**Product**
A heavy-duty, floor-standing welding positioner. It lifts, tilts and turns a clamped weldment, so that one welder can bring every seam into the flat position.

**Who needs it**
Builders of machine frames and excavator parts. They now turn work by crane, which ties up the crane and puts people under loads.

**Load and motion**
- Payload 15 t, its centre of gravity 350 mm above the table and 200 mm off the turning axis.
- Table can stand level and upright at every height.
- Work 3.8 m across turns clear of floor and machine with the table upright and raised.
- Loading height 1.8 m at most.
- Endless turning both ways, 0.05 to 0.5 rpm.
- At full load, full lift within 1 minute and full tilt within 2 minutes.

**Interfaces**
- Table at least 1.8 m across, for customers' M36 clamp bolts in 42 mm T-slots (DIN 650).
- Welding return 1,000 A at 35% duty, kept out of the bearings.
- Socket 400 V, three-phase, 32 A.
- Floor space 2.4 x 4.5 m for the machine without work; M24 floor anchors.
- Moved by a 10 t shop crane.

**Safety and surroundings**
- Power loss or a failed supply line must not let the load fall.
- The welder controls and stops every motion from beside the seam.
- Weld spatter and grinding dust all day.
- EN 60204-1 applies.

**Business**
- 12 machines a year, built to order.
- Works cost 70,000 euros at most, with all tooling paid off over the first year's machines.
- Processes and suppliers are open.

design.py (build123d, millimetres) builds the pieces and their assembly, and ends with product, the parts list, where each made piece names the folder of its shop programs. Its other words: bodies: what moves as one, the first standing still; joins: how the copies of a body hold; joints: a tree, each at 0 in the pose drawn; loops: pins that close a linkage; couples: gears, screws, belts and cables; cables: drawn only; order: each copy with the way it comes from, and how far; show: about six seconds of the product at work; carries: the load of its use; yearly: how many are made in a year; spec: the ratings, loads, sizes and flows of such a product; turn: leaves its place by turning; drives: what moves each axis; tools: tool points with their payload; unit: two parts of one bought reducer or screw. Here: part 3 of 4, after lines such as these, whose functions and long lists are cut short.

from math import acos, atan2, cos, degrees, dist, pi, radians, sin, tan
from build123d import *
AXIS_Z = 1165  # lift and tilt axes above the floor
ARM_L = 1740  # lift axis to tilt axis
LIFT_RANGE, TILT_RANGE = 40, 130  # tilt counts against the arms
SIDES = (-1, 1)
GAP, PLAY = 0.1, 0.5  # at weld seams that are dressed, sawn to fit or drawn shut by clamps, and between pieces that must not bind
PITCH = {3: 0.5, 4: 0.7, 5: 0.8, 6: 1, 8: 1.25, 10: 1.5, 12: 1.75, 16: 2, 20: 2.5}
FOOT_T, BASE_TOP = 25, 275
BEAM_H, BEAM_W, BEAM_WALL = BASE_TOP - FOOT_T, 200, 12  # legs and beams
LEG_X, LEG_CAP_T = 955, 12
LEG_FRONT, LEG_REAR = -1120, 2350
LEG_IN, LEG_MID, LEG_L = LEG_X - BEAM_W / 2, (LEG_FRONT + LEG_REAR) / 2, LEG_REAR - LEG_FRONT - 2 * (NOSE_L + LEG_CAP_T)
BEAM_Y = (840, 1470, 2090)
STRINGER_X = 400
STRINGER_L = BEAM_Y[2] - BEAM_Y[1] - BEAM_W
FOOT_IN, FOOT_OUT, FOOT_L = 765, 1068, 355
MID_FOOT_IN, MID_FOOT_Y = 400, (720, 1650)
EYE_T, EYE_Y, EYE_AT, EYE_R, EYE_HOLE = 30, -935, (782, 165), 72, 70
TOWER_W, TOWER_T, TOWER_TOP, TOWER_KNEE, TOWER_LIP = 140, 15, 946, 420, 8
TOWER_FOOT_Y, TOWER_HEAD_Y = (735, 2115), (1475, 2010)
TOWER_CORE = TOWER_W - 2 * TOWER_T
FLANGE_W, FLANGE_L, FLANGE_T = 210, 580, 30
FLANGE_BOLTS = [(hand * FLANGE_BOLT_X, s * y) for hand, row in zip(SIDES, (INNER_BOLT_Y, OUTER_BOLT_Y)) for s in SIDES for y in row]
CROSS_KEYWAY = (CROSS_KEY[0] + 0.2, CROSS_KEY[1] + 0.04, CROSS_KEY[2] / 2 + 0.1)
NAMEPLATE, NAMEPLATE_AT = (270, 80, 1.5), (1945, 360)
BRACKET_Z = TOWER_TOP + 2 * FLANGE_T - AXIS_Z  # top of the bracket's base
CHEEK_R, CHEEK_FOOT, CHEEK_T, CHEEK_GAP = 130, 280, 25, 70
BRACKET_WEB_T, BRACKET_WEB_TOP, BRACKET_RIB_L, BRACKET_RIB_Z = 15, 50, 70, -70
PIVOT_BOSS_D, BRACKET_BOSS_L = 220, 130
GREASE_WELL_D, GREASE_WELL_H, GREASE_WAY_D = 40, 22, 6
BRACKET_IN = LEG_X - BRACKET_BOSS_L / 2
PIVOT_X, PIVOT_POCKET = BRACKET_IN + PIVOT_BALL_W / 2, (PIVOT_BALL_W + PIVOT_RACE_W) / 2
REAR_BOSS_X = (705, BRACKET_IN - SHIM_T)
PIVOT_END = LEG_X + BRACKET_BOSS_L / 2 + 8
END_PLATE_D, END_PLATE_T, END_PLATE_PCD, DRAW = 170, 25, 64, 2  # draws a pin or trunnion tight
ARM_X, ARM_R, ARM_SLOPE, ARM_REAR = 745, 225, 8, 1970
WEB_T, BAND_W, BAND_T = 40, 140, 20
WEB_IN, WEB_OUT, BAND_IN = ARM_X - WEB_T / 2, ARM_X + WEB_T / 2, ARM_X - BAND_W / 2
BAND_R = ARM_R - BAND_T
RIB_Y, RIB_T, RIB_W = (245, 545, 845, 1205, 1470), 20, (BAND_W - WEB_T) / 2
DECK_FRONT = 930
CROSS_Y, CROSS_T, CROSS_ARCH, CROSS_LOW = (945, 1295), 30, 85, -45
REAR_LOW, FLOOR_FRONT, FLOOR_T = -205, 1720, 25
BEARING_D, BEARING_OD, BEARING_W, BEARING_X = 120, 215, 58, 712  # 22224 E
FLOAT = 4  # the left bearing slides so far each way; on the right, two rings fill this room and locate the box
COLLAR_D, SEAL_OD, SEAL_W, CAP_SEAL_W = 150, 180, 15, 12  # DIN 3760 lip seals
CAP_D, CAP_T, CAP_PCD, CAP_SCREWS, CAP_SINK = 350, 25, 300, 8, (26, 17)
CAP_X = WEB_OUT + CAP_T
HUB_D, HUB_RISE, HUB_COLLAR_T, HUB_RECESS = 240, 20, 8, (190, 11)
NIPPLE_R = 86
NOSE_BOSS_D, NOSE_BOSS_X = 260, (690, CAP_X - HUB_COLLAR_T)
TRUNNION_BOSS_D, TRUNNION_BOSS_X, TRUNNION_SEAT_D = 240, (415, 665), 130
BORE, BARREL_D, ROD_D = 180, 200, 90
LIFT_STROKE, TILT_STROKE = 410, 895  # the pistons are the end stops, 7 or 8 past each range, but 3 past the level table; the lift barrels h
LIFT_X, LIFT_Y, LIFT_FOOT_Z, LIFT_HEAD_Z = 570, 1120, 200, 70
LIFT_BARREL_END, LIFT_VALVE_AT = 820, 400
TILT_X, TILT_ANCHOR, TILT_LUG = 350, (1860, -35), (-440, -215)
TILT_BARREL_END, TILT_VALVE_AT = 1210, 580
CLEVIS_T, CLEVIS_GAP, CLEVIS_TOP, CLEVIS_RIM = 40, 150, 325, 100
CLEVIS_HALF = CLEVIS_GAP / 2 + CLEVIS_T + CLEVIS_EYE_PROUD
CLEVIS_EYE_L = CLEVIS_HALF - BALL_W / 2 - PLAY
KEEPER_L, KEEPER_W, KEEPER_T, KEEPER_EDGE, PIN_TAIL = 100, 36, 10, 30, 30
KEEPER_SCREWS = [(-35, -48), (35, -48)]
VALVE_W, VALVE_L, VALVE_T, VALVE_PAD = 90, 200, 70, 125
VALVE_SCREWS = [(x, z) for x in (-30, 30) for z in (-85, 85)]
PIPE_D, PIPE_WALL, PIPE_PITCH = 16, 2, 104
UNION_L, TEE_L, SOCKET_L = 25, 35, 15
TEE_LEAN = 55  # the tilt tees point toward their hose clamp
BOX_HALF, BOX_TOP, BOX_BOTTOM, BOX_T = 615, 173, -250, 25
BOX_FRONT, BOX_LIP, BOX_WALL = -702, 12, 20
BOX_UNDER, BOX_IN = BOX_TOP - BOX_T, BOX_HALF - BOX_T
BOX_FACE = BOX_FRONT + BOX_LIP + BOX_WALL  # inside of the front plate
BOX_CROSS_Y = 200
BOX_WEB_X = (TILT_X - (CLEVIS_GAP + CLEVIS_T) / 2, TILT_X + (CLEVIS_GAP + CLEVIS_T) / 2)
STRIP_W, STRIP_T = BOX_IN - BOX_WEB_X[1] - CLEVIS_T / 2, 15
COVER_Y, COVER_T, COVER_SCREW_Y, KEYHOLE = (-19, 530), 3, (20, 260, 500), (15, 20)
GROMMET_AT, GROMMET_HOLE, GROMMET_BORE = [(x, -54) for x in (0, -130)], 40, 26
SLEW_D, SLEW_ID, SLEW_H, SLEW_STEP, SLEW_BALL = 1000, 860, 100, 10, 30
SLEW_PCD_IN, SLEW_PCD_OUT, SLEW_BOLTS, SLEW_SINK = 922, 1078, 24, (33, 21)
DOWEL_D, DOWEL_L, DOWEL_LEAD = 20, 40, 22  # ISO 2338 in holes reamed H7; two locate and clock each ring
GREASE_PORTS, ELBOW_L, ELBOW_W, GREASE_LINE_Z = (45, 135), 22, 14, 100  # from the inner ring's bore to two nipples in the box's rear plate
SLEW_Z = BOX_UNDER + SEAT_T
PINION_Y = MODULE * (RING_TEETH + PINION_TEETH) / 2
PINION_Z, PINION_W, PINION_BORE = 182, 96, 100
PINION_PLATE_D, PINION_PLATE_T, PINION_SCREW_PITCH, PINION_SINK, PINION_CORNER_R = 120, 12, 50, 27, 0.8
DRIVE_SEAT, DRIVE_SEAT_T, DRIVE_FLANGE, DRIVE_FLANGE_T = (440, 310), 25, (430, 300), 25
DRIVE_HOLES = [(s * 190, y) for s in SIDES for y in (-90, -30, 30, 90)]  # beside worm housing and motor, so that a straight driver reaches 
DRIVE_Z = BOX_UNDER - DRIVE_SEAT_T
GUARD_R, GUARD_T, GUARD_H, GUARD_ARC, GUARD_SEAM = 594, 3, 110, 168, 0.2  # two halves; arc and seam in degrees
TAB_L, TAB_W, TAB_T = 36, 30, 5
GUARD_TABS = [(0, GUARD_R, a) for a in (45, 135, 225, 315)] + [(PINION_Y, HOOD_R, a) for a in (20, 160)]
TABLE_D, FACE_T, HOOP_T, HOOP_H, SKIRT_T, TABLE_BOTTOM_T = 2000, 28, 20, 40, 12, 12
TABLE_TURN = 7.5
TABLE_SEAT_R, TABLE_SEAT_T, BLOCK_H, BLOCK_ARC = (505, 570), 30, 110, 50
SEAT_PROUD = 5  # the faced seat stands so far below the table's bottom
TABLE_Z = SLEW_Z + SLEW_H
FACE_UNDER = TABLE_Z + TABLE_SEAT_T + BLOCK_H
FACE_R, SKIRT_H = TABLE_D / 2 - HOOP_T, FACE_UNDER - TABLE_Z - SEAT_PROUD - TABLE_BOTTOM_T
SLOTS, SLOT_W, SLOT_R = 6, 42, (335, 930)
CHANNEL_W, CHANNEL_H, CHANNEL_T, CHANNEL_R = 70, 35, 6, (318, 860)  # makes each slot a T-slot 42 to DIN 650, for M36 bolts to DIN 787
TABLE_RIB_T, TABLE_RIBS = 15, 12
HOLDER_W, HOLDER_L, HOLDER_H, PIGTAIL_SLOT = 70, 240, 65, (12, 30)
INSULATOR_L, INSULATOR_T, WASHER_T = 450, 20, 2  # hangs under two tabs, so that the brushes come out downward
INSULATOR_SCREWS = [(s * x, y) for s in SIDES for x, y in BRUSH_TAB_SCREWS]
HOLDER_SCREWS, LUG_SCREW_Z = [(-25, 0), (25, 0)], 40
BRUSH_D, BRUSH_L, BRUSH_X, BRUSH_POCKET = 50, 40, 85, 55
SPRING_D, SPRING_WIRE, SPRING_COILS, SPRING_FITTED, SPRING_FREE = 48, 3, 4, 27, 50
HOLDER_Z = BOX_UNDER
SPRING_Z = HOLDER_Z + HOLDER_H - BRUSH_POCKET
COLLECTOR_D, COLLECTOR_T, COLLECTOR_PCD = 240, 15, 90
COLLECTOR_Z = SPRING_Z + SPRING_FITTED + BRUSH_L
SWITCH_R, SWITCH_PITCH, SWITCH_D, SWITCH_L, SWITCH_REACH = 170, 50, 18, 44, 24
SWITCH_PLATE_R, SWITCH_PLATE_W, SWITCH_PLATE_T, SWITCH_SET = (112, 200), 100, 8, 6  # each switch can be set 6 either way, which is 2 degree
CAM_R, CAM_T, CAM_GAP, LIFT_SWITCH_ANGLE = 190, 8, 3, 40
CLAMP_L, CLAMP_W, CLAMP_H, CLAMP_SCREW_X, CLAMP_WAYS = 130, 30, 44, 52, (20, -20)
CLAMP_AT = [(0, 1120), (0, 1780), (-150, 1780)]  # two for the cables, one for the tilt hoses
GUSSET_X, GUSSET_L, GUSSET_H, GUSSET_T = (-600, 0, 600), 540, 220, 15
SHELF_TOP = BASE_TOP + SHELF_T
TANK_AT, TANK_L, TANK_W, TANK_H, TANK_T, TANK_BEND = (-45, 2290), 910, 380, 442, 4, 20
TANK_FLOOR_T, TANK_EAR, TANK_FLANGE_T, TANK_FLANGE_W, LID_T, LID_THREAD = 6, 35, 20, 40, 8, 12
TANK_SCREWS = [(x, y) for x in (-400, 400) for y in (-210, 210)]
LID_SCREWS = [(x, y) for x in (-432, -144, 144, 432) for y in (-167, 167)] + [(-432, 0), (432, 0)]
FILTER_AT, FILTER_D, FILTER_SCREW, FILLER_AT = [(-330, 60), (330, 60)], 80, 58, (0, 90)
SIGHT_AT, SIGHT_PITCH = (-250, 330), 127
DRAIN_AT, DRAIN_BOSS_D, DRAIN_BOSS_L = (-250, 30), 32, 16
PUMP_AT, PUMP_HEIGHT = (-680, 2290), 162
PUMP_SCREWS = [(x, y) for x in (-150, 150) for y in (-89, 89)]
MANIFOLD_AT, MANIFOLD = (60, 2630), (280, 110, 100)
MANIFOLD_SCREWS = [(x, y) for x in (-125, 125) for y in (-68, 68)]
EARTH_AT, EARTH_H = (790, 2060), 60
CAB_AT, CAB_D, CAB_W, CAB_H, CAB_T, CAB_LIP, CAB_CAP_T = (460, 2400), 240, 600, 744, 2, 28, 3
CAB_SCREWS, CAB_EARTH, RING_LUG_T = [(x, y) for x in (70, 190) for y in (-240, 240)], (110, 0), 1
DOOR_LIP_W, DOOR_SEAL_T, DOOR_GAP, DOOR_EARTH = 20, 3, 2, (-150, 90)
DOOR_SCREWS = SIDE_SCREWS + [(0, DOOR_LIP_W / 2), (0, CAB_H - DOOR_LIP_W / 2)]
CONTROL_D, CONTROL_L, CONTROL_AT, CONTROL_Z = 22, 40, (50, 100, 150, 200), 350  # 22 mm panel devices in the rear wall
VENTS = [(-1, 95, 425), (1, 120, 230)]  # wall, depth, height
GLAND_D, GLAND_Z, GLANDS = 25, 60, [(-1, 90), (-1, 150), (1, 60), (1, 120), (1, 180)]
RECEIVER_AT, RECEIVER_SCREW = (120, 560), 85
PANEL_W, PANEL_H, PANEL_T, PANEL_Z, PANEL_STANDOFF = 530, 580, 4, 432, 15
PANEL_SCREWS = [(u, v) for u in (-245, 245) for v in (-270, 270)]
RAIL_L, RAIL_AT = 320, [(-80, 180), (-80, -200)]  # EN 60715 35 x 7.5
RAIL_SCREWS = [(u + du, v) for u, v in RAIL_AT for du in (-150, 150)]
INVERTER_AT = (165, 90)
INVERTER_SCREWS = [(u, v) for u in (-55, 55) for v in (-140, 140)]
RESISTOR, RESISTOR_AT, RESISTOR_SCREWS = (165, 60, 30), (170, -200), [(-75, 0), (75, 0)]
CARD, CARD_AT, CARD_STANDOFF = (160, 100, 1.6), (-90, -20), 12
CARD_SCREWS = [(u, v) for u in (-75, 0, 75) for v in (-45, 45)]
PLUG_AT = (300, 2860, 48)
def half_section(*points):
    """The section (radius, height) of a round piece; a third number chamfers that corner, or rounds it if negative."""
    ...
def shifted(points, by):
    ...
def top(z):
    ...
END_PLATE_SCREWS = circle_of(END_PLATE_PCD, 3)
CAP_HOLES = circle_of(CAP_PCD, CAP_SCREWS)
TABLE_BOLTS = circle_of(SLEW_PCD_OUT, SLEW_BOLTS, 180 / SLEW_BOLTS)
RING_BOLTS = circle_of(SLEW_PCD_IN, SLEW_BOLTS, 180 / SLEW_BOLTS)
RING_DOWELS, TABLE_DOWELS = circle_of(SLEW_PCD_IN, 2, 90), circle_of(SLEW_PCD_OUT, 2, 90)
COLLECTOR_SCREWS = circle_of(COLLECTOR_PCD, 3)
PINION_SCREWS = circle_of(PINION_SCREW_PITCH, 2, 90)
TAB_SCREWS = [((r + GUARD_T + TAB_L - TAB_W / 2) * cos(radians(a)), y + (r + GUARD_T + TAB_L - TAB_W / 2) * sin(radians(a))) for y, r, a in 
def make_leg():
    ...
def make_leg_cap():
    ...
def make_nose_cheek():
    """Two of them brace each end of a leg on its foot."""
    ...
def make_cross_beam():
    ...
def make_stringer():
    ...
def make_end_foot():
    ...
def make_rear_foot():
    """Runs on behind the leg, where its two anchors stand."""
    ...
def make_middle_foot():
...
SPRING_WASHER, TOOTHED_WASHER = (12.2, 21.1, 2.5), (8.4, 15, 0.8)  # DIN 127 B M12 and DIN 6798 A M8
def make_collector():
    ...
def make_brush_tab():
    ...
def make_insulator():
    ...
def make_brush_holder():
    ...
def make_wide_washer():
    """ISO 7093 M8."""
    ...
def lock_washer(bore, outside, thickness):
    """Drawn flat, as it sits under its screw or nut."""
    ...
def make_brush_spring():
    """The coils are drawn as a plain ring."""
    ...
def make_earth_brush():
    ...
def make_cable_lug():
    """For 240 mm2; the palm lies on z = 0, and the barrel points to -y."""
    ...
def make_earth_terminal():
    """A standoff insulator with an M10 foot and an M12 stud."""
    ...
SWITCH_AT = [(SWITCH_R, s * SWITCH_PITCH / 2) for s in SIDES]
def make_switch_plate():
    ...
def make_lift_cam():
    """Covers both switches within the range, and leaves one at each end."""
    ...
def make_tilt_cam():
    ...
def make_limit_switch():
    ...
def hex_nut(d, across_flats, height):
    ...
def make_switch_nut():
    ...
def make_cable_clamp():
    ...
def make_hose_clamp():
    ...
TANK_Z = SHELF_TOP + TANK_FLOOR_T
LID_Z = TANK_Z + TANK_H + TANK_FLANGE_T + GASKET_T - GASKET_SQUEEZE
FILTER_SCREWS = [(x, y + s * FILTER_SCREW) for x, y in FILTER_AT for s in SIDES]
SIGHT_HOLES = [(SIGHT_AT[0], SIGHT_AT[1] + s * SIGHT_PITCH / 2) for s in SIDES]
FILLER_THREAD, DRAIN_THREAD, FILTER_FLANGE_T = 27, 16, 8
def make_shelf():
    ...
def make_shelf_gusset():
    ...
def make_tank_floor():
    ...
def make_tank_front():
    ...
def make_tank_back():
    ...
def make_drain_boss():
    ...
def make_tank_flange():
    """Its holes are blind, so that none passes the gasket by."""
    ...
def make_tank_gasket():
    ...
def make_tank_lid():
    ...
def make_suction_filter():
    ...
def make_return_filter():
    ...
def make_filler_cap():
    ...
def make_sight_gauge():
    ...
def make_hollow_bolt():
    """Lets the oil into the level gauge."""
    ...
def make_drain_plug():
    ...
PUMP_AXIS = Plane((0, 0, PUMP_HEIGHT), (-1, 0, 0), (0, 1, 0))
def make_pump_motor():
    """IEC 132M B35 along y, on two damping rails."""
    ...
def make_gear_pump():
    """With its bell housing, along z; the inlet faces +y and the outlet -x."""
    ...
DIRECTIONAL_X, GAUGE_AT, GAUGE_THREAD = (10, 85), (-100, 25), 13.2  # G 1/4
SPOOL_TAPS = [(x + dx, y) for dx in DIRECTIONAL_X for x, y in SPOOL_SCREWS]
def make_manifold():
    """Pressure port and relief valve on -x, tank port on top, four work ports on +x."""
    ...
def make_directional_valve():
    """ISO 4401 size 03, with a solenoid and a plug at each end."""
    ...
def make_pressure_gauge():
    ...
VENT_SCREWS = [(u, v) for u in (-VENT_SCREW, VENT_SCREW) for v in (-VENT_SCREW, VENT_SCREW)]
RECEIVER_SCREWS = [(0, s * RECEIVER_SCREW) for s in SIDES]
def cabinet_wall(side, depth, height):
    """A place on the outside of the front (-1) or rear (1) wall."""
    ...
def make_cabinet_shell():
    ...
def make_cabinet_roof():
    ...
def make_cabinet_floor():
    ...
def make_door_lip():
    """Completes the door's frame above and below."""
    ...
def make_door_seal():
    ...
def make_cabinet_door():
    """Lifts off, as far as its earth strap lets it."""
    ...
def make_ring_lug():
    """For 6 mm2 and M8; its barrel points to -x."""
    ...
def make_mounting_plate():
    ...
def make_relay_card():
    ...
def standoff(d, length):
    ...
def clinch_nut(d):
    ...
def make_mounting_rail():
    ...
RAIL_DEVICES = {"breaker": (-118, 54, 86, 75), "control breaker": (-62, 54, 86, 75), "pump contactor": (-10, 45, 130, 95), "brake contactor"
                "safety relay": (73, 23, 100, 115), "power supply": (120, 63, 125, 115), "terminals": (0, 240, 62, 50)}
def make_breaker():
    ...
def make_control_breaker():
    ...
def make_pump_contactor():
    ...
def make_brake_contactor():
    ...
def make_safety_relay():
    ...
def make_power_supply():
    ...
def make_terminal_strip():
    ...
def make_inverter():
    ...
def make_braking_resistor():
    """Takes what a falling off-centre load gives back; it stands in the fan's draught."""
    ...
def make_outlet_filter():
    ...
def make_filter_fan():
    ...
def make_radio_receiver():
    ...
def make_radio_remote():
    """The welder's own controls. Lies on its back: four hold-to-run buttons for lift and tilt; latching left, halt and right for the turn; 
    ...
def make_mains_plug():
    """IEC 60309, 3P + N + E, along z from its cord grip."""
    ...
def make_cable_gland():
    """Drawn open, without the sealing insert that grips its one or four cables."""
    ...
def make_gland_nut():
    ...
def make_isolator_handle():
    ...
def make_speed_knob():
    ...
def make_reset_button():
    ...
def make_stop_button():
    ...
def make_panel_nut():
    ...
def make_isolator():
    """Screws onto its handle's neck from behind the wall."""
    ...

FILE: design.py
# ================================================================ screws
def socket_screw(d, length):
    """ISO 4762."""
    head, key = {3: (5.5, 2.5), 4: (7, 3), 5: (8.5, 4), 6: (10, 5), 8: (13, 6), 10: (16, 8), 12: (18, 10), 16: (24, 14), 20: (30, 17)}[d]
    with BuildPart() as part:
        revolve(half_section((0, -length), (d / 2, -length, min(0.6, 0.12 * d)), (d / 2, 0), (head / 2, 0), (head / 2, d, d / 10), (0, d)), Axis.Z)
        with BuildSketch(top(d)):
            RegularPolygon(key / 2, 6, major_radius=False)
        extrude(amount=-0.55 * d, mode=Mode.SUBTRACT)
    return part.part


def countersunk_screw(d, length):
    """ISO 10642."""
    with BuildPart() as part:
        revolve(half_section((0, -length), (d / 2, -length, d / 10), (d / 2, -0.62 * d), (1.12 * d, 0), (0, 0)), Axis.Z)
        with BuildSketch():
            RegularPolygon(d / 3, 6, major_radius=False)
        extrude(amount=-0.44 * d, mode=Mode.SUBTRACT)
    return part.part


# Class 10.9 from M16 up, 8.8 below. Those that carry current have lock washers; the others go in with medium thread locker, which also seals the filters' screws.
SCREWS = {"Bracket bolt": (20, 55), "End plate screw": (16, 50), "Cap screw": (16, 30), "Keeper screw": (10, 25), "Valve screw": (8, 90), "Ring bolt": (20, 100), "Table bolt": (20, 180),
          "Drive bolt": (16, 45), "Guard screw": (8, 20), "Cover screw": (8, 16), "Collector screw": (8, 25), "Holder screw": (8, 35), "Insulator screw": (8, 30), "Lug screw": (12, 30),
          "Clamp screw": (8, 60), "Tank screw": (10, 16), "Lid screw": (8, 20), "Filter screw": (8, 16), "Pump screw": (10, 30), "Manifold screw": (8, 20),
          "Cabinet screw": (8, 12), "Earth screw": (8, 16), "Panel screw": (6, 12), "Rail screw": (4, 6), "Inverter screw": (4, 8), "Card screw": (3, 6), "Vent screw": (4, 12), "Receiver screw": (4, 10), "Spool valve screw": (5, 60), "Door screw": (5, 12),
          "Resistor screw": (4, 6)}


# ================================================================ places
def upright(x, thickness, y=0, z=0):
    """For a plate drawn in y and z, with its middle at x."""
    return Location(Plane((x - thickness / 2, y, z), (0, 1, 0), (1, 0, 0)))


def across(y, thickness, z=0, x=0, hand=1):
    """For a plate drawn in x and z, with its middle at y; hand -1 turns it to the other side."""
    return Location(Plane((x, y + hand * thickness / 2, z), (hand, 0, 0), (0, -hand, 0)))


def along(hand, x, y=0, z=0):
    """For a round piece that starts at x and points along hand * x."""
    return Location(Plane((x, y, z), (0, hand, 0), (hand, 0, 0)))


def outward(x, y=0):
    """Both sides, on the level of the axes, pointing away from the middle."""
    return [along(s, s * x, y, AXIS_Z) for s in SIDES]


def copies(piece, places):
    return [place * piece for place in places]


def screws(name, faces, points=((0, 0),), rise=0):
    return copies(socket_screw(*SCREWS[name]), [face * Pos(*p, rise) for face in faces for p in points])


FLIP = Rot(180, 0, 0)
AXIS = Pos(0, 0, AXIS_Z)
TABLE = AXIS * Rot(0, 0, TABLE_TURN)
SPIN = [Rot(0, 0, 180), Rot(0, 0, 0)]  # takes a piece drawn on +x to each side
TOWER_HEADS = [Pos(s * LEG_X, ARM_L, TOWER_TOP) * spin for s, spin in zip(SIDES, SPIN)]
LIFT_PLATE_X = [s * LIFT_X + h * (CLEVIS_GAP + CLEVIS_T) / 2 for s in SIDES for h in SIDES]
TILT_PLATE_X = [s * TILT_X + h * (CLEVIS_GAP + CLEVIS_T) / 2 for s in SIDES for h in SIDES]
# The eight cylinder pins (side, x, y, z): lift feet, lift heads, tilt anchors, tilt lugs
PINS = [(s, s * x, y, z) for x, y, z in ((LIFT_X, LIFT_Y, LIFT_FOOT_Z), (LIFT_X, LIFT_Y, AXIS_Z + LIFT_HEAD_Z),
                                         (TILT_X, TILT_ANCHOR[0], AXIS_Z + TILT_ANCHOR[1]), (TILT_X, TILT_LUG[0], AXIS_Z + TILT_LUG[1])) for s in SIDES]
KEEPER_FACES = [along(-s, x - s * CLEVIS_HALF, y, z) for s, x, y, z in PINS]
END_FACES = [place * FLIP for place in outward(REAR_BOSS_X[0], ARM_L) + outward(TRUNNION_BOSS_X[0])]
LIFT_AXIS = Pos(0, LIFT_Y, LIFT_FOOT_Z)
TILT_AXIS = Pos(0, TILT_ANCHOR[0], AXIS_Z + TILT_ANCHOR[1]) * Rot(90 + TILT_DROOP, 0, 0) * Rot(0, 0, 180)
LIFT_PADS = LIFT_AXIS * Location(Plane((0, VALVE_PAD, LIFT_VALVE_AT), (1, 0, 0), (0, 1, 0)))
TILT_PADS = TILT_AXIS * Location(Plane((0, VALVE_PAD, TILT_VALVE_AT), (-1, 0, 0), (0, 1, 0)))
VALVES = [pads * Pos(s * x, 0) * spin for pads, x in ((LIFT_PADS, LIFT_X), (TILT_PADS, TILT_X)) for s, spin in zip(SIDES, SPIN[::-1])]
TEES = [pads * Pos(0, h * PIPE_PITCH / 2, VALVE_T / 2) * Rot(lean, 0, 0) for pads, lean in ((LIFT_PADS, 0), (TILT_PADS, TEE_LEAN)) for h in SIDES]
DRIVE = AXIS * Pos(0, PINION_Y, DRIVE_Z)
OUTPUT = DRIVE * Rot(0, 0, -90)
MOTOR = DRIVE * Location(MOTOR_PLANE)
ELBOWS = [AXIS * Pos(0, 0, SLEW_Z) * Location(face) for face in GREASE_FACES]
UNIONS = [AXIS * Location(Plane((-s * GREASE_X, BOX_BACK, GREASE_LINE_Z), z_dir=(0, -1, 0))) for s in SIDES]
SLOT_AXES = [TABLE * Rot(0, 0, k * 360 / SLOTS) * Pos(0, 0, FACE_UNDER) for k in range(SLOTS)]
LUG = AXIS * Location(Plane((0, -HOLDER_W / 2, HOLDER_Z + LUG_SCREW_Z), (1, 0, 0), (0, -1, 0)))
EARTH_LUG = Pos(*EARTH_AT, SHELF_TOP + EARTH_H)
SWITCH_PLATES = [along(1, LEG_X - CHEEK_GAP / 2 - CHEEK_T - SWITCH_PLATE_T, ARM_L, AXIS_Z) * Rot(0, 0, LIFT_SWITCH_ANGLE), along(1, NOSE_BOSS_X[0] - SWITCH_PLATE_T, 0, AXIS_Z)]
CAM_BACK = Pos(0, 0, -SWITCH_REACH - CAM_GAP - CAM_T)
CLAMPS = [AXIS * Pos(*p, z) * FLIP for p, z in zip(CLAMP_AT, (CROSS_ARCH, REAR_LOW, REAR_LOW))]
TANK = Pos(*TANK_AT, TANK_Z)
LID = Pos(*TANK_AT, LID_Z + LID_T)
TANK_WALL = lambda x, z: TANK * Location(Plane((x, TANK_W / 2, z), (-1, 0, 0), (0, 1, 0)))
PUMP = Pos(*PUMP_AT, SHELF_TOP)
BANK = Pos(*MANIFOLD_AT, SHELF_TOP)
CABINET = Pos(*CAB_AT, SHELF_TOP + CAB_CAP_T)
PANEL = CABINET * along(1, PANEL_STANDOFF, 0, PANEL_Z)
DOOR_FRAME = CABINET * along(1, CAB_D)
DOOR = DOOR_FRAME * Pos(0, 0, DOOR_GAP)
EARTH_POINTS = [CABINET * Pos(*CAB_EARTH), DOOR * Pos(*DOOR_EARTH) * FLIP]
CONTROLS = [CABINET * Location(cabinet_wall(1, depth, CONTROL_Z)) for depth in CONTROL_AT]
VENT_FACES = [CABINET * Location(cabinet_wall(*vent)) for vent in VENTS]
GLAND_FACES = [CABINET * Location(cabinet_wall(side, depth, GLAND_Z)) for side, depth in GLANDS]
RECEIVER = CABINET * Location(cabinet_wall(1, *RECEIVER_AT))
ON_RAIL = {name: PANEL * Pos(*RAIL_AT[name == "terminals"], PANEL_T) * Pos(sizes[0], 0) for name, sizes in RAIL_DEVICES.items()}


def ribs(piece, y, z=RIB_TOP):
    return copies(piece, [upright(s * (WEB_OUT + RIB_W / 2), RIB_W, y, AXIS_Z + z) for s in SIDES])


if __name__ == "__main__":
    tower_back = (sum((TOWER_FOOT_Y[1], TOWER_HEAD_Y[1])) / 2 - (TOWER_LIP + TOWER_T / 2) / cos(TOWER_LEAN), (TOWER_TOP + BASE_TOP) / 2)
    web_y = PIVOT_BOSS_D / 2 + GAP + BRACKET_WEB_T / 2
    eye_bearing = make_eye_bearing()
    assembly = Compound(children=[
        *copies(make_leg(), [across(LEG_MID, LEG_L, FOOT_T + BEAM_H / 2, s * LEG_X) for s in SIDES]),  # Leg
        *copies(make_leg_cap(), [across(LEG_MID + h * (LEG_L + LEG_CAP_T) / 2, LEG_CAP_T, FOOT_T + BEAM_H / 2, s * LEG_X) for s in SIDES for h in SIDES]),  # Leg cap
        *copies(make_nose_cheek(), [Pos(s * LEG_X, LEG_MID) * spin * upright(h * (BEAM_W - BEAM_WALL) / 2, BEAM_WALL, LEG_L / 2 + LEG_CAP_T) for s in SIDES for spin in SPIN for h in SIDES]),  # Nose cheek
        *copies(make_cross_beam(), [along(1, -LEG_IN, y, FOOT_T + BEAM_H / 2) for y in BEAM_Y]),  # Cross beam
        *copies(make_stringer(), [across(sum(BEAM_Y[1:]) / 2, STRINGER_L, FOOT_T + BEAM_H / 2, s * STRINGER_X) for s in SIDES]),  # Stringer
        *copies(make_end_foot(), [Pos(0, LEG_FRONT + FOOT_L / 2) * spin for spin in SPIN]),  # End foot
        *copies(make_rear_foot(), [Pos(0, LEG_REAR - FOOT_L, FOOT_T) * Rot(0, 180, 0), Pos(0, LEG_REAR - FOOT_L)]),  # Rear foot
        *copies(make_middle_foot(), [Pos(0, sum(MID_FOOT_Y) / 2) * spin for spin in SPIN]),  # Middle foot
        *copies(make_lifting_eye(), [across(EYE_Y, EYE_T, hand=s) for s in SIDES]),  # Lifting eye

        *copies(make_rear_eye(), [upright(s * LEG_X, EYE_T) for s in SIDES]),  # Rear eye
        *copies(make_base_clevis(), [upright(x, CLEVIS_T) for x in LIFT_PLATE_X]),  # Base clevis
        *copies(make_tower_side(), [upright(s * LEG_X + h * (TOWER_W - TOWER_T) / 2, TOWER_T) for s in SIDES for h in SIDES]),  # Tower side
        *copies(make_tower_diaphragm(), [across(ARM_L, TOWER_T, tower_back[1], s * LEG_X) for s in SIDES]),  # Tower diaphragm
        *copies(make_tower_front(), [upright(s * LEG_X, TOWER_CORE) for s in SIDES]),  # Tower front
        *copies(make_tower_back(), [Pos(s * LEG_X, *tower_back) * Rot(degrees(TOWER_LEAN), 0, 0) * across(0, TOWER_T) for s in SIDES]),  # Tower back
        *copies(make_tower_flange(), TOWER_HEADS),  # Tower flange
        *copies(make_shelf_gusset(), [upright(x, GUSSET_T, BEAM_Y[2] + BEAM_W / 2, BASE_TOP) for x in GUSSET_X]),  # Shelf gusset
        Pos(0, 0, BASE_TOP) * make_shelf(),  # Shelf-1
        along(-1, -LEG_X - TOWER_W / 2, *NAMEPLATE_AT) * make_nameplate(),  # Nameplate-1

        *copies(make_cross_key(), [head * Pos(0, 0, FLANGE_T - CROSS_KEYWAY[2]) for head in TOWER_HEADS]),  # Cross key
        *copies(make_bracket_base(), [head * Pos(0, 0, 2 * FLANGE_T) * FLIP for head in TOWER_HEADS]),  # Bracket base
        *copies(make_bracket_cheek(), [upright(s * LEG_X + h * (CHEEK_GAP + CHEEK_T) / 2, CHEEK_T, ARM_L, AXIS_Z) for s in SIDES for h in SIDES]),  # Bracket cheek
        *copies(make_bracket_boss(), outward(BRACKET_IN, ARM_L)),  # Bracket boss
        *copies(make_bracket_web(), [across(ARM_L + h * web_y, BRACKET_WEB_T, AXIS_Z + BRACKET_Z + BRACKET_WEB_H / 2, s * LEG_X) for s in SIDES for h in SIDES]),  # Bracket web
        *copies(make_bracket_rib(), [AXIS * Pos(s * LEG_X, ARM_L + h * (web_y + (BRACKET_WEB_T + BRACKET_RIB_L) / 2), BRACKET_RIB_Z - BRACKET_WEB_T) for s in SIDES for h in SIDES]),  # Bracket rib
        *copies(make_pivot_race(), outward(PIVOT_X, ARM_L)),  # Pivot race
        *copies(make_pivot_ball(), outward(PIVOT_X, ARM_L)),  # Pivot ball
        *copies(make_pivot_shim(), outward(REAR_BOSS_X[1], ARM_L)),  # Pivot shim
        *screws("Bracket bolt", TOWER_HEADS, FLANGE_BOLTS, 2 * FLANGE_T),  # Bracket bolt
        *copies(make_pivot_pin(), outward(PIVOT_START, ARM_L)),  # Pivot pin
        *copies(make_end_plate(), END_FACES),  # End plate
        *screws("End plate screw", END_FACES, END_PLATE_SCREWS, END_PLATE_T),  # End plate screw

        *copies(make_arm_web(), [upright(s * ARM_X, WEB_T, 0, AXIS_Z) for s in SIDES]),  # Arm web
        *copies(make_arm_band(), [upright(s * ARM_X, BAND_W, 0, AXIS_Z) for s in SIDES]),  # Arm band
        *copies(make_arm_end(), [across(ARM_REAR + BAND_T / 2, BAND_T, AXIS_Z + ARM_R - END_PLATE_H / 2, s * ARM_X) for s in SIDES]),  # Arm end
        *ribs(make_rib_a(), RIB_Y[0]),  # Rib A
        *ribs(make_rib_b(), RIB_Y[1]),  # Rib B
        *ribs(make_rib_c(), RIB_Y[2]),  # Rib C
        *ribs(make_rib_d(), RIB_Y[3]),  # Rib D
        *ribs(make_rib_e(), RIB_Y[4]),  # Rib E
        *ribs(make_upper_boss_rib(), ARM_L),  # Upper boss rib
        *ribs(make_lower_boss_rib(), ARM_L, -RIB_CLEAR),  # Lower boss rib
        *copies(make_arm_eye(), [across(RIB_Y[0] + (RIB_T + EYE_T) / 2, EYE_T, AXIS_Z, hand=s) for s in SIDES]),  # Arm eye
        *copies(make_rear_boss(), outward(REAR_BOSS_X[0], ARM_L)),  # Rear boss
        *copies(make_nose_boss(), outward(NOSE_BOSS_X[0])),  # Nose boss
        *copies(make_cap_pad(), outward(WEB_OUT)),  # Cap pad
        AXIS * Pos(0, (DECK_FRONT + ARM_REAR) / 2, BAND_R) * make_deck(),  # Deck-1
        *copies(make_cross_plate(), [across(y, CROSS_T, AXIS_Z) for y in CROSS_Y]),  # Cross plate
        AXIS * Pos(0, 0, CROSS_ARCH) * make_soffit(),  # Soffit-1
        *copies(make_lift_clevis(), [upright(x, CLEVIS_T, 0, AXIS_Z) for x in LIFT_PLATE_X]),  # Lift clevis
        across(ARM_REAR + BAND_T / 2, BAND_T, AXIS_Z + (ARM_R + REAR_LOW) / 2) * make_rear_wall(),  # Rear wall-1
        AXIS * Pos(0, 0, REAR_LOW) * make_rear_floor(),  # Rear floor-1
        *copies(make_tilt_clevis(), [upright(x, CLEVIS_T, 0, AXIS_Z) for x in TILT_PLATE_X]),  # Tilt clevis

        *copies(make_trunnion(), outward(TRUNNION_START)),  # Trunnion
        *copies(make_inner_seal(), [place * FLIP for place in outward(NOSE_BOSS_X[0] + 2 + SEAL_W)]),  # Inner seal
        *copies(make_bearing_inner_ring(), outward(BEARING_X)),  # Bearing inner ring
        *copies(make_bearing_outer_ring(), outward(BEARING_X)),  # Bearing outer ring
        *copies(make_locating_ring(), [outward(x)[1] for x in (BEARING_X - FLOAT, BEARING_X + BEARING_W)]),  # Locating ring
        *copies(make_circlip(), outward(BEARING_X + BEARING_W)),  # Circlip
        *copies(make_cap_hub(), [along(s, s * HUB_X, 0, AXIS_Z) * spin for s, spin in zip(SIDES, SPIN)]),  # Cap hub
        *copies(make_cap_seal(), [place * FLIP for place in outward(HUB_X + HUB_RECESS[1] + CAP_SEAL_W)]),  # Cap seal
        *copies(make_cap_flange(), outward(CAP_X)),  # Cap flange
        *screws("Cap screw", outward(CAP_X), CAP_HOLES, CAP_T - CAP_SINK[1]),  # Cap screw
        *copies(make_grease_nipple(), outward(PIVOT_END - GREASE_WELL_H, ARM_L) + outward(HUB_X + HUB_L, NIPPLE_R) + [union * Pos(0, 0, -BOX_WALL) * FLIP for union in UNIONS]),  # Grease nipple

        *copies(make_clevis_eye(), [along(h, x + h * (CLEVIS_HALF - CLEVIS_EYE_L), y, z) for _, x, y, z in PINS for h in SIDES]),  # Clevis eye
        *copies(make_cylinder_pin(), [face * Pos(0, 0, PIN_TAIL - PIN_L) for face in KEEPER_FACES]),  # Cylinder pin
        *copies(make_keeper(), KEEPER_FACES),  # Keeper
        *screws("Keeper screw", KEEPER_FACES, KEEPER_SCREWS, KEEPER_T),  # Keeper screw
        *copies(eye_bearing, [along(1, x, y, z) for _, x, y, z in PINS]),  # Eye bearing
        *copies(make_lift_barrel(), [Pos(s * LIFT_X, 0) * LIFT_AXIS for s in SIDES]),  # Lift barrel
        *copies(make_lift_rod(), [Pos(s * LIFT_X, 0) * LIFT_AXIS * Pos(0, 0, LIFT_DRAWN) for s in SIDES]),  # Lift rod
        *copies(make_tilt_barrel(), [Pos(s * TILT_X, 0) * TILT_AXIS for s in SIDES]),  # Tilt barrel
        *copies(make_tilt_rod(), [Pos(s * TILT_X, 0) * TILT_AXIS * Pos(0, 0, TILT_DRAWN) for s in SIDES]),  # Tilt rod
        *copies(make_holding_valve(), VALVES),  # Holding valve
        *screws("Valve screw", VALVES, VALVE_SCREWS, VALVE_T),  # Valve screw
        *copies(make_pipe_tee(), TEES),  # Pipe tee
        *copies(make_lift_pipe(), [tee * along(s, s * (TEE_L - SOCKET_L)) for tee in TEES[:2] for s in SIDES]),  # Lift pipe
        *copies(make_tilt_pipe(), [tee * along(s, s * (TEE_L - SOCKET_L)) for tee in TEES[2:] for s in SIDES]),  # Tilt pipe

        AXIS * Pos(0, 0, BOX_UNDER) * make_box_top(),  # Box top-1
        *copies(make_box_side(), [upright(s * (BOX_HALF - BOX_T / 2), BOX_T, 0, AXIS_Z) for s in SIDES]),  # Box side
        across(BOX_FACE - BOX_WALL / 2, BOX_WALL, AXIS_Z + (BOX_UNDER + BOX_BOTTOM) / 2) * make_box_front(),  # Box front-1
        across(BOX_BACK + BOX_WALL / 2, BOX_WALL, AXIS_Z + LAP_Z) * make_box_rear(),  # Box rear-1
        *copies(make_inner_box_web(), [upright(s * BOX_WEB_X[0], CLEVIS_T, 0, AXIS_Z) for s in SIDES]),  # Inner box web
        *copies(make_outer_box_web(), [upright(s * BOX_WEB_X[1], CLEVIS_T, 0, AXIS_Z) for s in SIDES]),  # Outer box web
        *copies(make_box_cross_plate(), [across(s * BOX_CROSS_Y, BOX_WALL, AXIS_Z) for s in SIDES]),  # Box cross plate
        *copies(make_box_strip(), [AXIS * Location(Plane((s * (BOX_IN - STRIP_W), 0, BOX_BOTTOM + STRIP_T * (s < 0)), (s, 0, 0), (0, 0, s))) for s in SIDES]),  # Box strip
        *copies(make_trunnion_boss(), outward(TRUNNION_BOSS_X[0])),  # Trunnion boss
        AXIS * Pos(0, 0, BOX_UNDER) * make_slewing_seat(),  # Slewing seat-1
        DRIVE * Pos(0, 0, DRIVE_SEAT_T) * FLIP * make_drive_seat(),  # Drive seat-1
        AXIS * Pos(0, 0, BOX_BOTTOM - COVER_T) * make_service_cover(),  # Service cover-1
        *screws("Cover screw", [AXIS * Pos(*p, BOX_BOTTOM - COVER_T) * FLIP for p in COVER_SCREWS + CABLE_PLATE_SCREWS]),  # Cover screw
        AXIS * Pos(0, 0, BOX_BOTTOM - COVER_T) * make_cable_plate(),  # Cable plate-1
        *copies(make_grommet(), [AXIS * Pos(*p, BOX_BOTTOM - COVER_T) for p in GROMMET_AT]),  # Grommet

        AXIS * Pos(0, 0, SLEW_Z) * make_slewing_inner_ring(),  # Slewing inner ring-1
        TABLE * Pos(0, 0, SLEW_Z + SLEW_STEP) * make_slewing_gear_ring(),  # Slewing gear ring-1
        *screws("Ring bolt", [AXIS], RING_BOLTS, SLEW_Z + SLEW_RING_H - SLEW_SINK[1]),  # Ring bolt
        *copies(make_dowel(), [frame * Pos(*p, z - DOWEL_L / 2) for frame, points, z in ((AXIS, RING_DOWELS, SLEW_Z), (TABLE, TABLE_DOWELS, TABLE_Z)) for p in points]),  # Dowel
        *copies(make_grease_elbow(), ELBOWS),  # Grease elbow
        *copies(make_grease_union(), UNIONS),  # Grease union
        DRIVE * make_reducer_housing(),  # Reducer housing-1
        OUTPUT * make_reducer_output(),  # Reducer output-1
        MOTOR * make_turn_motor(),  # Turn motor-1
        MOTOR * make_motor_rotor(),  # Motor rotor-1
        MOTOR * Pos(0, 0, 274) * make_motor_brake(),  # Motor brake-1
        MOTOR * Pos(0, 0, 255) * make_fan_cowl(),  # Fan cowl-1
        *screws("Drive bolt", [DRIVE * FLIP], DRIVE_HOLES, DRIVE_FLANGE_T),  # Drive bolt
        *copies(make_pinion_key(), [OUTPUT * along(h, h * KEY_R, 0, KEY_Z) for h in SIDES]),  # Pinion key
        OUTPUT * Pos(0, 0, SHAFT_SHOULDER) * make_pinion(),  # Pinion-1
        OUTPUT * Pos(0, 0, SHAFT_SHOULDER + PINION_W - PINION_PLATE_T) * make_pinion_plate(),  # Pinion plate-1
        *copies(countersunk_screw(12, 30), [OUTPUT * Pos(*p, SHAFT_SHOULDER + PINION_W) for p in PINION_SCREWS]),  # Pinion screw
        *copies(make_guard_band(), [AXIS * Pos(0, 0, BOX_TOP) * Rot(0, 0, s * GUARD_ARC / 2 - 90) for s in SIDES]),  # Guard band
        AXIS * Pos(0, PINION_Y, BOX_TOP) * Rot(0, 0, 90) * make_pinion_hood(),  # Pinion hood-1
        *copies(make_guard_tab(), [AXIS * Pos(0, y, BOX_TOP) * Rot(0, 0, a) * Pos(r + GUARD_T, 0) for y, r, a in GUARD_TABS]),  # Guard tab
        *screws("Guard screw", [AXIS], TAB_SCREWS, BOX_TOP + TAB_T),  # Guard screw

        TABLE * Pos(0, 0, FACE_UNDER) * make_table_face(),  # Table face-1
        TABLE * Pos(0, 0, FACE_UNDER + FACE_T - HOOP_H) * make_table_hoop(),  # Table hoop-1
        TABLE * Pos(0, 0, FACE_UNDER - SKIRT_H) * make_table_skirt(),  # Table skirt-1
        TABLE * Pos(0, 0, TABLE_Z + SEAT_PROUD) * make_table_bottom(),  # Table bottom-1
        TABLE * Pos(0, 0, TABLE_Z + TABLE_SEAT_T) * FLIP * make_table_seat(),  # Table seat-1
        *copies(make_bolt_block(), [TABLE * Rot(0, 0, (k + 0.5) * 360 / SLOTS) * Pos(0, 0, FACE_UNDER - BLOCK_H) for k in range(SLOTS)]),  # Bolt block
        *copies(make_slot_channel(), [slot * along(1, CHANNEL_R[0]) for slot in SLOT_AXES]),  # Slot channel
        *copies(make_channel_plate(), [slot * along(1, r, 0, -drop - CHANNEL_PLATE[1] / 2) for r, drop in ((CHANNEL_R[0] - CHANNEL_T, 0), (TABLE_SEAT_R[0], CHANNEL_DROP)) for slot in SLOT_AXES]),  # Channel plate
        *copies(make_inner_table_rib(), [TABLE * Rot(0, 0, (k + 0.5) * 360 / SLOTS) * across(0, TABLE_RIB_T, FACE_UNDER - BLOCK_H / 2, sum(INNER_RIB_R) / 2) for k in range(SLOTS)]),  # Inner table rib
        *copies(make_outer_table_rib(), [TABLE * Rot(0, 0, (k + 0.5) * 360 / TABLE_RIBS) * across(0, TABLE_RIB_T, FACE_UNDER - SKIRT_H / 2, sum(OUTER_RIB_R) / 2) for k in range(TABLE_RIBS)]),  # Outer table rib
        TABLE * Pos(0, 0, FACE_UNDER) * FLIP * make_table_hub(),  # Table hub-1
        *screws("Table bolt", [TABLE], TABLE_BOLTS, FACE_UNDER),  # Table bolt

        TABLE * Pos(0, 0, COLLECTOR_Z + COLLECTOR_T) * FLIP * make_collector(),  # Collector-1
        *screws("Collector screw", [TABLE * Pos(0, 0, COLLECTOR_Z) * FLIP], COLLECTOR_SCREWS),  # Collector screw
        *copies(make_brush_tab(), [AXIS * Pos(0, 0, BOX_UNDER) * spin for spin in SPIN]),  # Brush tab
        AXIS * Pos(0, 0, HOLDER_Z - INSULATOR_T) * make_insulator(),  # Insulator-1
        AXIS * Pos(0, 0, HOLDER_Z) * make_brush_holder(),  # Brush holder-1
        *copies(make_wide_washer(), [AXIS * Pos(*p, HOLDER_Z - INSULATOR_T) * FLIP for p in HOLDER_SCREWS + INSULATOR_SCREWS]),  # Wide washer
        *screws("Holder screw", [AXIS * Pos(0, 0, HOLDER_Z) * FLIP], HOLDER_SCREWS, INSULATOR_T + WASHER_T),  # Holder screw
        *screws("Insulator screw", [AXIS * Pos(0, 0, HOLDER_Z) * FLIP], INSULATOR_SCREWS, INSULATOR_T + WASHER_T),  # Insulator screw
        *copies(make_brush_spring(), [AXIS * Pos(s * BRUSH_X, 0, SPRING_Z) for s in SIDES]),  # Brush spring
        *copies(make_earth_brush(), [AXIS * Pos(s * BRUSH_X, 0, SPRING_Z + SPRING_FITTED) for s in SIDES]),  # Earth brush
        *copies(make_cable_lug(), [LUG, EARTH_LUG]),  # Cable lug
        *copies(lock_washer(*SPRING_WASHER), [lug * Pos(0, 0, LUG_T) for lug in (LUG, EARTH_LUG)]),  # Spring washer
        *screws("Lug screw", [LUG], rise=LUG_T + SPRING_WASHER[2]),  # Lug screw
        Pos(*EARTH_AT, SHELF_TOP) * make_earth_terminal(),  # Earth terminal-1
        EARTH_LUG * Pos(0, 0, LUG_T + SPRING_WASHER[2]) * hex_nut(12, 18, 10.8),  # Earth nut-1

        *copies(make_switch_plate(), SWITCH_PLATES),  # Switch plate
        SWITCH_PLATES[0] * CAM_BACK * Rot(0, 0, LIFT_RANGE / 2) * make_lift_cam(),  # Lift cam-1
        SWITCH_PLATES[1] * CAM_BACK * Rot(0, 0, -TILT_RANGE / 2) * make_tilt_cam(),  # Tilt cam-1
        *copies(make_limit_switch(), [plate * Pos(*p, -SWITCH_REACH) for plate in SWITCH_PLATES for p in SWITCH_AT]),  # Limit switch
        *copies(make_switch_nut(), [plate * Pos(*p, z) for plate in SWITCH_PLATES for z in (-4, SWITCH_PLATE_T) for p in SWITCH_AT]),  # Switch nut
        *copies(make_cable_clamp(), CLAMPS[:2]),  # Cable clamp
        CLAMPS[2] * make_hose_clamp(),  # Hose clamp-1
        *screws("Clamp screw", CLAMPS, CLAMP_SCREWS, CLAMP_H),  # Clamp screw

        TANK * Pos(0, 0, -TANK_FLOOR_T) * make_tank_floor(),  # Tank floor-1
        TANK * Rot(0, 0, 180) * make_tank_front(),  # Tank front-1
        TANK * make_tank_back(),  # Tank back-1
        TANK * Pos(0, 0, TANK_H) * make_tank_flange(),  # Tank flange-1
        TANK * Pos(0, 0, TANK_H + TANK_FLANGE_T) * make_tank_gasket(),  # Tank gasket-1
        LID * Pos(0, 0, -LID_T) * make_tank_lid(),  # Tank lid-1
        *screws("Tank screw", [TANK], TANK_SCREWS),  # Tank screw
        *screws("Lid screw", [LID], LID_SCREWS),  # Lid screw
        LID * Pos(*FILTER_AT[0]) * Rot(0, 0, 180) * make_suction_filter(),  # Suction filter-1
        LID * Pos(*FILTER_AT[1]) * Rot(0, 0, 180) * make_return_filter(),  # Return filter-1
        *screws("Filter screw", [LID], FILTER_SCREWS, FILTER_FLANGE_T),  # Filter screw
        LID * Pos(*FILLER_AT) * make_filler_cap(),  # Filler cap-1
        TANK_WALL(*SIGHT_AT) * make_sight_gauge(),  # Sight gauge-1
        *copies(make_hollow_bolt(), [TANK_WALL(*p) * Pos(0, 0, 20) for p in SIGHT_HOLES]),  # Hollow bolt
        *copies(hex_nut(10, 16, 8.4), [TANK_WALL(*p) * Pos(0, 0, -TANK_T) * FLIP for p in SIGHT_HOLES]),  # Sight gauge nut
        TANK_WALL(*DRAIN_AT) * make_drain_boss(),  # Drain boss-1
        TANK_WALL(*DRAIN_AT) * Pos(0, 0, DRAIN_BOSS_L) * make_drain_plug(),  # Drain plug-1
        PUMP * make_pump_motor(),  # Pump motor-1
        PUMP * Location(PUMP_AXIS) * Pos(0, 0, 220) * make_gear_pump(),  # Gear pump-1
        *screws("Pump screw", [PUMP], PUMP_SCREWS, 20),  # Pump screw
        BANK * make_manifold(),  # Manifold-1
        *copies(make_directional_valve(), [BANK * Pos(x, 0, MANIFOLD[2]) for x in DIRECTIONAL_X]),  # Directional valve
        *screws("Spool valve screw", [BANK], SPOOL_TAPS, MANIFOLD[2] + 50),  # Spool valve screw
        BANK * Pos(*GAUGE_AT, MANIFOLD[2]) * make_pressure_gauge(),  # Pressure gauge-1

        *screws("Manifold screw", [BANK], MANIFOLD_SCREWS, 12),  # Manifold screw

        CABINET * make_cabinet_shell(),  # Cabinet shell-1
        *copies(make_door_lip(), [DOOR_FRAME * Pos(*p, -CAB_T) for p in DOOR_SCREWS[-2:]]),  # Door lip
        *copies(clinch_nut(5), [DOOR_FRAME * Pos(*p, -CAB_T) * FLIP for p in DOOR_SCREWS]),  # Door nut
        *copies(clinch_nut(4), [face * Pos(*p, -CAB_T) * FLIP for face, points in zip([*VENT_FACES, RECEIVER], (VENT_SCREWS, VENT_SCREWS, RECEIVER_SCREWS)) for p in points]),  # Wall nut
        CABINET * Pos(0, 0, -CAB_CAP_T) * make_cabinet_floor(),  # Cabinet floor-1
        CABINET * Pos(0, 0, CAB_H) * make_cabinet_roof(),  # Cabinet roof-1
        *screws("Cabinet screw", [CABINET], CAB_SCREWS),  # Cabinet screw
        *copies(make_ring_lug(), EARTH_POINTS),  # Ring lug
        *copies(lock_washer(*TOOTHED_WASHER), [place * Pos(0, 0, RING_LUG_T) for place in EARTH_POINTS]),  # Earth lock washer
        *screws("Earth screw", [EARTH_POINTS[0] * Pos(0, 0, RING_LUG_T + TOOTHED_WASHER[2]), DOOR * Pos(*DOOR_EARTH, CAB_CAP_T)]),  # Earth screw
        EARTH_POINTS[1] * Pos(0, 0, RING_LUG_T + TOOTHED_WASHER[2]) * hex_nut(8, 13, 6.8),  # Door earth nut-1
        *copies(standoff(6, PANEL_STANDOFF), [PANEL * Pos(*p, -PANEL_STANDOFF) for p in PANEL_SCREWS]),  # Panel standoff
        PANEL * make_mounting_plate(),  # Mounting plate-1
        *screws("Panel screw", [PANEL], PANEL_SCREWS, PANEL_T),  # Panel screw
        *copies(make_mounting_rail(), [PANEL * Pos(*p, PANEL_T) for p in RAIL_AT]),  # Mounting rail
        *screws("Rail screw", [PANEL], RAIL_SCREWS, PANEL_T + 1),  # Rail screw
        ON_RAIL["breaker"] * make_breaker(),  # Breaker-1
        ON_RAIL["control breaker"] * make_control_breaker(),  # Control breaker-1
        ON_RAIL["pump contactor"] * make_pump_contactor(),  # Pump contactor-1
        ON_RAIL["brake contactor"] * make_brake_contactor(),  # Brake contactor-1
        ON_RAIL["safety relay"] * make_safety_relay(),  # Safety relay-1
        ON_RAIL["power supply"] * make_power_supply(),  # Power supply-1
        ON_RAIL["terminals"] * make_terminal_strip(),  # Terminal strip-1
        PANEL * Pos(*INVERTER_AT, PANEL_T) * make_inverter(),  # Inverter-1
        *screws("Inverter screw", [PANEL * Pos(*INVERTER_AT)], INVERTER_SCREWS, PANEL_T + 4),  # Inverter screw
        PANEL * Pos(*RESISTOR_AT, PANEL_T) * make_braking_resistor(),  # Braking resistor-1
        *screws("Resistor screw", [PANEL * Pos(*RESISTOR_AT)], RESISTOR_SCREWS, PANEL_T + 2),  # Resistor screw
        *copies(standoff(3, CARD_STANDOFF), [PANEL * Pos(*p) for p in shifted(CARD_SCREWS, CARD_AT)]),  # Card standoff
        PANEL * Pos(*CARD_AT, CARD_STANDOFF) * make_relay_card(),  # Relay card-1
        *screws("Card screw", [PANEL * Pos(*CARD_AT)], CARD_SCREWS, CARD_STANDOFF + CARD[2]),  # Card screw
        VENT_FACES[0] * make_outlet_filter(),  # Outlet filter-1
        VENT_FACES[1] * make_filter_fan(),  # Filter fan-1
        *screws("Vent screw", VENT_FACES, VENT_SCREWS, 6),  # Vent screw
        RECEIVER * make_radio_receiver(),  # Radio receiver-1
        *screws("Receiver screw", [RECEIVER], RECEIVER_SCREWS, 4),  # Receiver screw
        *copies(make_cable_gland(), GLAND_FACES),  # Cable gland
        *copies(make_gland_nut(), [face * Pos(0, 0, -CAB_T) * FLIP for face in GLAND_FACES]),  # Gland nut
        DOOR_FRAME * make_door_seal(),  # Door seal-1
        DOOR * make_cabinet_door(),  # Cabinet door-1
        *screws("Door screw", [DOOR], DOOR_SCREWS, CAB_CAP_T),  # Door screw
        CONTROLS[0] * make_isolator_handle(),  # Isolator handle-1
        CONTROLS[1] * make_speed_knob(),  # Speed knob-1
        CONTROLS[2] * make_reset_button(),  # Reset button-1
        CONTROLS[3] * make_stop_button(),  # Stop button-1
        CONTROLS[0] * Pos(0, 0, -CAB_T) * make_isolator(),  # Isolator-1
        *copies(make_panel_nut(), [place * Pos(0, 0, -CAB_T) * FLIP for place in CONTROLS[1:]]),  # Panel nut
        CABINET * Pos(CAB_D / 2, 0, CAB_H + CAB_CAP_T) * make_radio_remote(),  # Radio remote-1
        along(-1, *PLUG_AT) * make_mains_plug(),  # Mains plug-1
    ])


# ================================================================ the product
BLUE, BLACK, STEEL = "#14548c paint", "black paint", "steel"
S355 = "structural steel S355"
RIBS = ["Rib A", "Rib B", "Rib C", "Rib D", "Rib E", "Upper boss rib", "Lower boss rib"]
PAINTED = ["Leg", "Leg cap", "Nose cheek", "Cross beam", "Stringer", "End foot", "Middle foot", "Lifting eye", "Base clevis", "Tower side", "Tower diaphragm",
           "Tower front", "Tower back", "Tower flange", "Shelf gusset", "Shelf", "Bracket base", "Bracket cheek", "Bracket boss", "Bracket web", "Bracket rib", "End plate", "Arm web",
           "Arm band", "Arm end", *RIBS, "Arm eye", "Rear boss", "Nose boss", "Cap pad", "Deck", "Cross plate", "Soffit", "Lift clevis", "Rear wall", "Rear floor", "Tilt clevis", "Cap hub",
           "Cap flange", "Clevis eye", "Keeper", "Box top", "Box side", "Box front", "Box rear", "Inner box web", "Outer box web", "Box cross plate", "Box strip", "Trunnion boss",
           "Slewing seat", "Drive seat", "Table hoop", "Table skirt", "Table bottom", "Table seat", "Bolt block", "Inner table rib", "Outer table rib", "Table hub", "Brush tab",
           "Switch plate", "Lift cam", "Tilt cam", "Rear foot", "Rear eye", "Channel plate"]
MADE = {**{name: (S355, BLUE) for name in PAINTED},
        **{name: ("mild steel S235", BLACK) for name in ("Guard band", "Pinion hood", "Guard tab", "Tank floor", "Tank front", "Tank back", "Tank flange", "Tank lid", "Drain boss")},
        **{name: ("steel DC01", BLUE) for name in ("Service cover", "Cable plate", "Cabinet shell", "Cabinet floor", "Cabinet roof", "Door lip", "Cabinet door")},
        "Slot channel": ("mild steel S235", BLUE),
        "Table face": (S355, "#c4a558 paint"),  # bare steel, so that it carries the welding current, under an amber rust-preventive oil
        "Pivot pin": ("alloy steel 42CrMo4", BLUE), "Trunnion": ("alloy steel 42CrMo4", STEEL), "Cylinder pin": ("alloy steel 42CrMo4", STEEL),
        "Pinion": ("alloy steel 42CrMo4", STEEL), "Pinion plate": (S355, STEEL), "Pivot shim": (S355, STEEL), "Locating ring": (S355, STEEL),
        "Lift pipe": (S355, "zinc steel"), "Tilt pipe": (S355, "zinc steel"),
        "Nameplate": ("aluminium 5052-H32", "aluminium"),
        "Collector": ("copper", "copper"), "Brush holder": ("brass C360", "brass"), "Insulator": ("phenolic laminate", "brown plastic"), "Brush spring": ("spring steel", STEEL),
        "Tank gasket": ("rubber NBR", "black rubber"), "Door seal": ("foam", "black rubber"), "Mounting plate": ("galvanised steel DX51D", "zinc steel"), "Relay card": ("FR4", "green plastic")}


def thread(male, d, pitch, start, end):
    return {"male": male, "d": d, "pitch": pitch, "from": list(start), "to": list(end)}


def bought(name, finish, grams, material=STEEL, threads=()):
    return {"bought": name, "finish": finish, "material": material, "grams": grams, **({"threads": list(threads)} if threads else {})}


def valve_pad_threads(at):
    return [thread(False, 8, PITCH[8], (x, VALVE_PAD, at + z), (x, VALVE_PAD - 23, at + z)) for x, z in VALVE_SCREWS]


LIFT_CYLINDER = f"hydraulic cylinder {BORE}/{ROD_D} x {LIFT_STROKE} with stop tube and drilled oil bar, double acting, 21 MPa"
TILT_CYLINDER = f"hydraulic cylinder {BORE}/{ROD_D} x {TILT_STROKE} with drilled oil bar, double acting, 21 MPa"
SLEWING_RING = "four-point slewing ring bearing 1000 x 100, 96 teeth of module 12, sealed, with grease ports and dowel holes"
GEAR_MOTOR = "worm 30:1 and planetary 17:1 reducer, with motor 400 V 4 kW 1440 rpm, spring-applied brake 60 N m and forced fan"
ROLLER_BEARING = "spherical roller bearing 22224 E, 120 x 215 x 58"
PIVOT_BEARING = "spherical plain bearing GE 120 ES-2RS, 120 x 180 x 85"
PUMP_SET = "pump set: motor 400 V 9.2 kW with gear pump 19 cm3, 26 L/min at 18 MPa"
GREY, DARK = "light grey plastic", "dark grey plastic"
GREASE_STUD = [thread(True, 10, 1, (0, 0, 0), (0, 0, -8))]
NECK = [thread(True, CONTROL_D, 1, (0, 0, 0), (0, 0, -15))]
BOUGHT = {
    "Lift barrel": bought(LIFT_CYLINDER, BLUE, 62000, threads=valve_pad_threads(LIFT_VALVE_AT)), "Lift rod": bought(LIFT_CYLINDER, "chrome", 54000),
    "Tilt barrel": bought(TILT_CYLINDER, BLUE, 84000, threads=valve_pad_threads(TILT_VALVE_AT)), "Tilt rod": bought(TILT_CYLINDER, "chrome", 73000),
    "Eye bearing": bought("spherical plain bearing GE 80 UK-2RS, 80 x 120 x 55, maintenance-free", STEEL, 2300),
    "Holding valve": bought("double counterbalance valve, flange mounted, set to relieve at 20 MPa", "zinc steel", 9000),
    "Pipe tee": bought("cutting-ring tee ISO 8434-1 16 S", "zinc steel", 300),
    "Slewing inner ring": bought(SLEWING_RING, STEEL, 140000, threads=[thread(False, 10, 1, face.origin, face.offset(-12).origin) for face in GREASE_FACES]),
    "Dowel": {"bought": f"ISO2338 {DOWEL_D}x{DOWEL_L}"},
    "Grease elbow": bought("banjo grease fitting M10 x 1 for a line of 6", "zinc steel", 40, threads=GREASE_STUD),
    "Grease union": bought("straight grease fitting M10 x 1 for a line of 6", "zinc steel", 20, threads=GREASE_STUD),
    "Pivot race": bought(PIVOT_BEARING, STEEL, 4200), "Pivot ball": bought(PIVOT_BEARING, STEEL, 3900),
    "Circlip": bought("circlip DIN 471 120 x 4", "blackened steel", 90, "spring steel"),
    "Slewing gear ring": bought(SLEWING_RING, STEEL, 160000, threads=[thread(False, 20, PITCH[20], (*p, SLEW_RING_H), (*p, SLEW_RING_H - SLEW_THREAD)) for p in TABLE_BOLTS]),
    "Reducer housing": bought(GEAR_MOTOR, "grey paint", 93000, "cast iron"),
    "Reducer output": bought(GEAR_MOTOR, STEEL, 42000, threads=[thread(False, 12, PITCH[12], (*p, SHAFT_END), (*p, SHAFT_END - 24)) for p in PINION_SCREWS]),
    "Turn motor": bought(GEAR_MOTOR, "grey paint", 30000, "cast iron"), "Motor rotor": bought(GEAR_MOTOR, STEEL, 14000),
    "Motor brake": bought(GEAR_MOTOR, "blackened steel", 6000), "Fan cowl": bought(GEAR_MOTOR, "grey paint", 3000),
    "Bearing inner ring": bought(ROLLER_BEARING, STEEL, 3000), "Bearing outer ring": bought(ROLLER_BEARING, STEEL, 5800),
    "Inner seal": bought("radial shaft seal DIN 3760 150 x 180 x 15 NBR", "black rubber", 170, "rubber NBR"),
    "Cap seal": bought("radial shaft seal DIN 3760 120 x 150 x 12 NBR", "black rubber", 110, "rubber NBR"),
    "Grease nipple": bought("grease nipple DIN 71412 A M10 x 1", "zinc steel", 8, threads=[thread(True, 10, 1, (0, 0, 0), (0, 0, -5.5))]),
    "Cross key": bought("parallel key DIN 6885 A 20 x 12 x 160", STEEL, 290), "Pinion key": bought("parallel key DIN 6885 B 28 x 16 x 80", STEEL, 280),
    "Pinion screw": {"bought": "ISO10642 M12x30"}, "Earth nut": {"bought": "ISO4032 M12"}, "Door earth nut": {"bought": "ISO4032 M8"},
    "Earth brush": bought("copper-graphite earth brush 50 x 40 with pigtail, 500 A", "dark grey", 400, "copper"), "Cable lug": bought("copper cable lug 240 mm2 M12", "copper", 250, "copper"),
    "Ring lug": bought("ring cable lug 6 mm2 M8", "zinc steel", 3, "copper"), "Earth lock washer": bought("serrated lock washer DIN 6798 A M8", "zinc steel", 1),
    "Spring washer": bought("spring lock washer DIN 127 B M12", "zinc steel", 4),
    "Earth terminal": bought("insulated stud terminal M12, 1000 A", "red plastic", 350, "bakelite", [thread(True, 10, PITCH[10], (0, 0, 0), (0, 0, -10)), thread(True, 12, PITCH[12], (0, 0, EARTH_H), (0, 0, 95))]),
    "Grommet": bought("rubber grommet 40 x 26", "black rubber", 10, "rubber"),
    "Cable clamp": bought("twin clamp 24 and 18", "green plastic", 120, "PP"), "Hose clamp": bought("twin clamp 18 and 18", "green plastic", 125, "PP"),
    "Limit switch": bought("inductive limit switch M18 x 1, PNP, 24 V", "chrome", 70, "brass", [thread(True, SWITCH_D, 1, (0, 0, 0), (0, 0, SWITCH_L - 6))]),
    "Switch nut": bought("lock nut M18 x 1", "chrome", 8, "brass", [thread(False, SWITCH_D, 1, (0, 0, 0), (0, 0, 4))]),
    "Suction filter": bought("tank-top suction filter 100 um, 40 L/min", "aluminium", 2200, "aluminium"), "Return filter": bought("tank-top return filter 10 um, 60 L/min", "aluminium", 1800, "aluminium"),
    "Filler cap": bought("filler breather M27 x 2", "chrome", 150, threads=[thread(True, FILLER_THREAD, 2, (0, 0, 0), (0, 0, -14))]),
    "Sight gauge": bought("oil level gauge, 127 centres, with NBR seals", "clear", 150, "PA6"),
    "Hollow bolt": bought("hollow bolt M10 x 35 with NBR seal", "zinc steel", 28, threads=[thread(True, 10, PITCH[10], (0, 0, -15), (0, 0, -35))]),
    "Drain plug": bought("drain plug M16 x 1.5 with NBR seal", "zinc steel", 50, threads=[thread(True, DRAIN_THREAD, 1.5, (0, 0, 0), (0, 0, -DRAIN_BOSS_L))]),
    "Pump motor": bought(PUMP_SET, "#2d6a86 paint", 85000, "cast iron"), "Gear pump": bought(PUMP_SET, "aluminium", 9000, "aluminium"),
    "Manifold": bought("two-station manifold ISO 4401-03 with relief valve 20 MPa and flow controls", "blackened steel", 24000,
                       threads=[thread(False, d, pitch, (*p, MANIFOLD[2]), (*p, MANIFOLD[2] - 13)) for d, pitch, points in ((5, PITCH[5], SPOOL_TAPS), (GAUGE_THREAD, 1.337, [GAUGE_AT])) for p in points]),
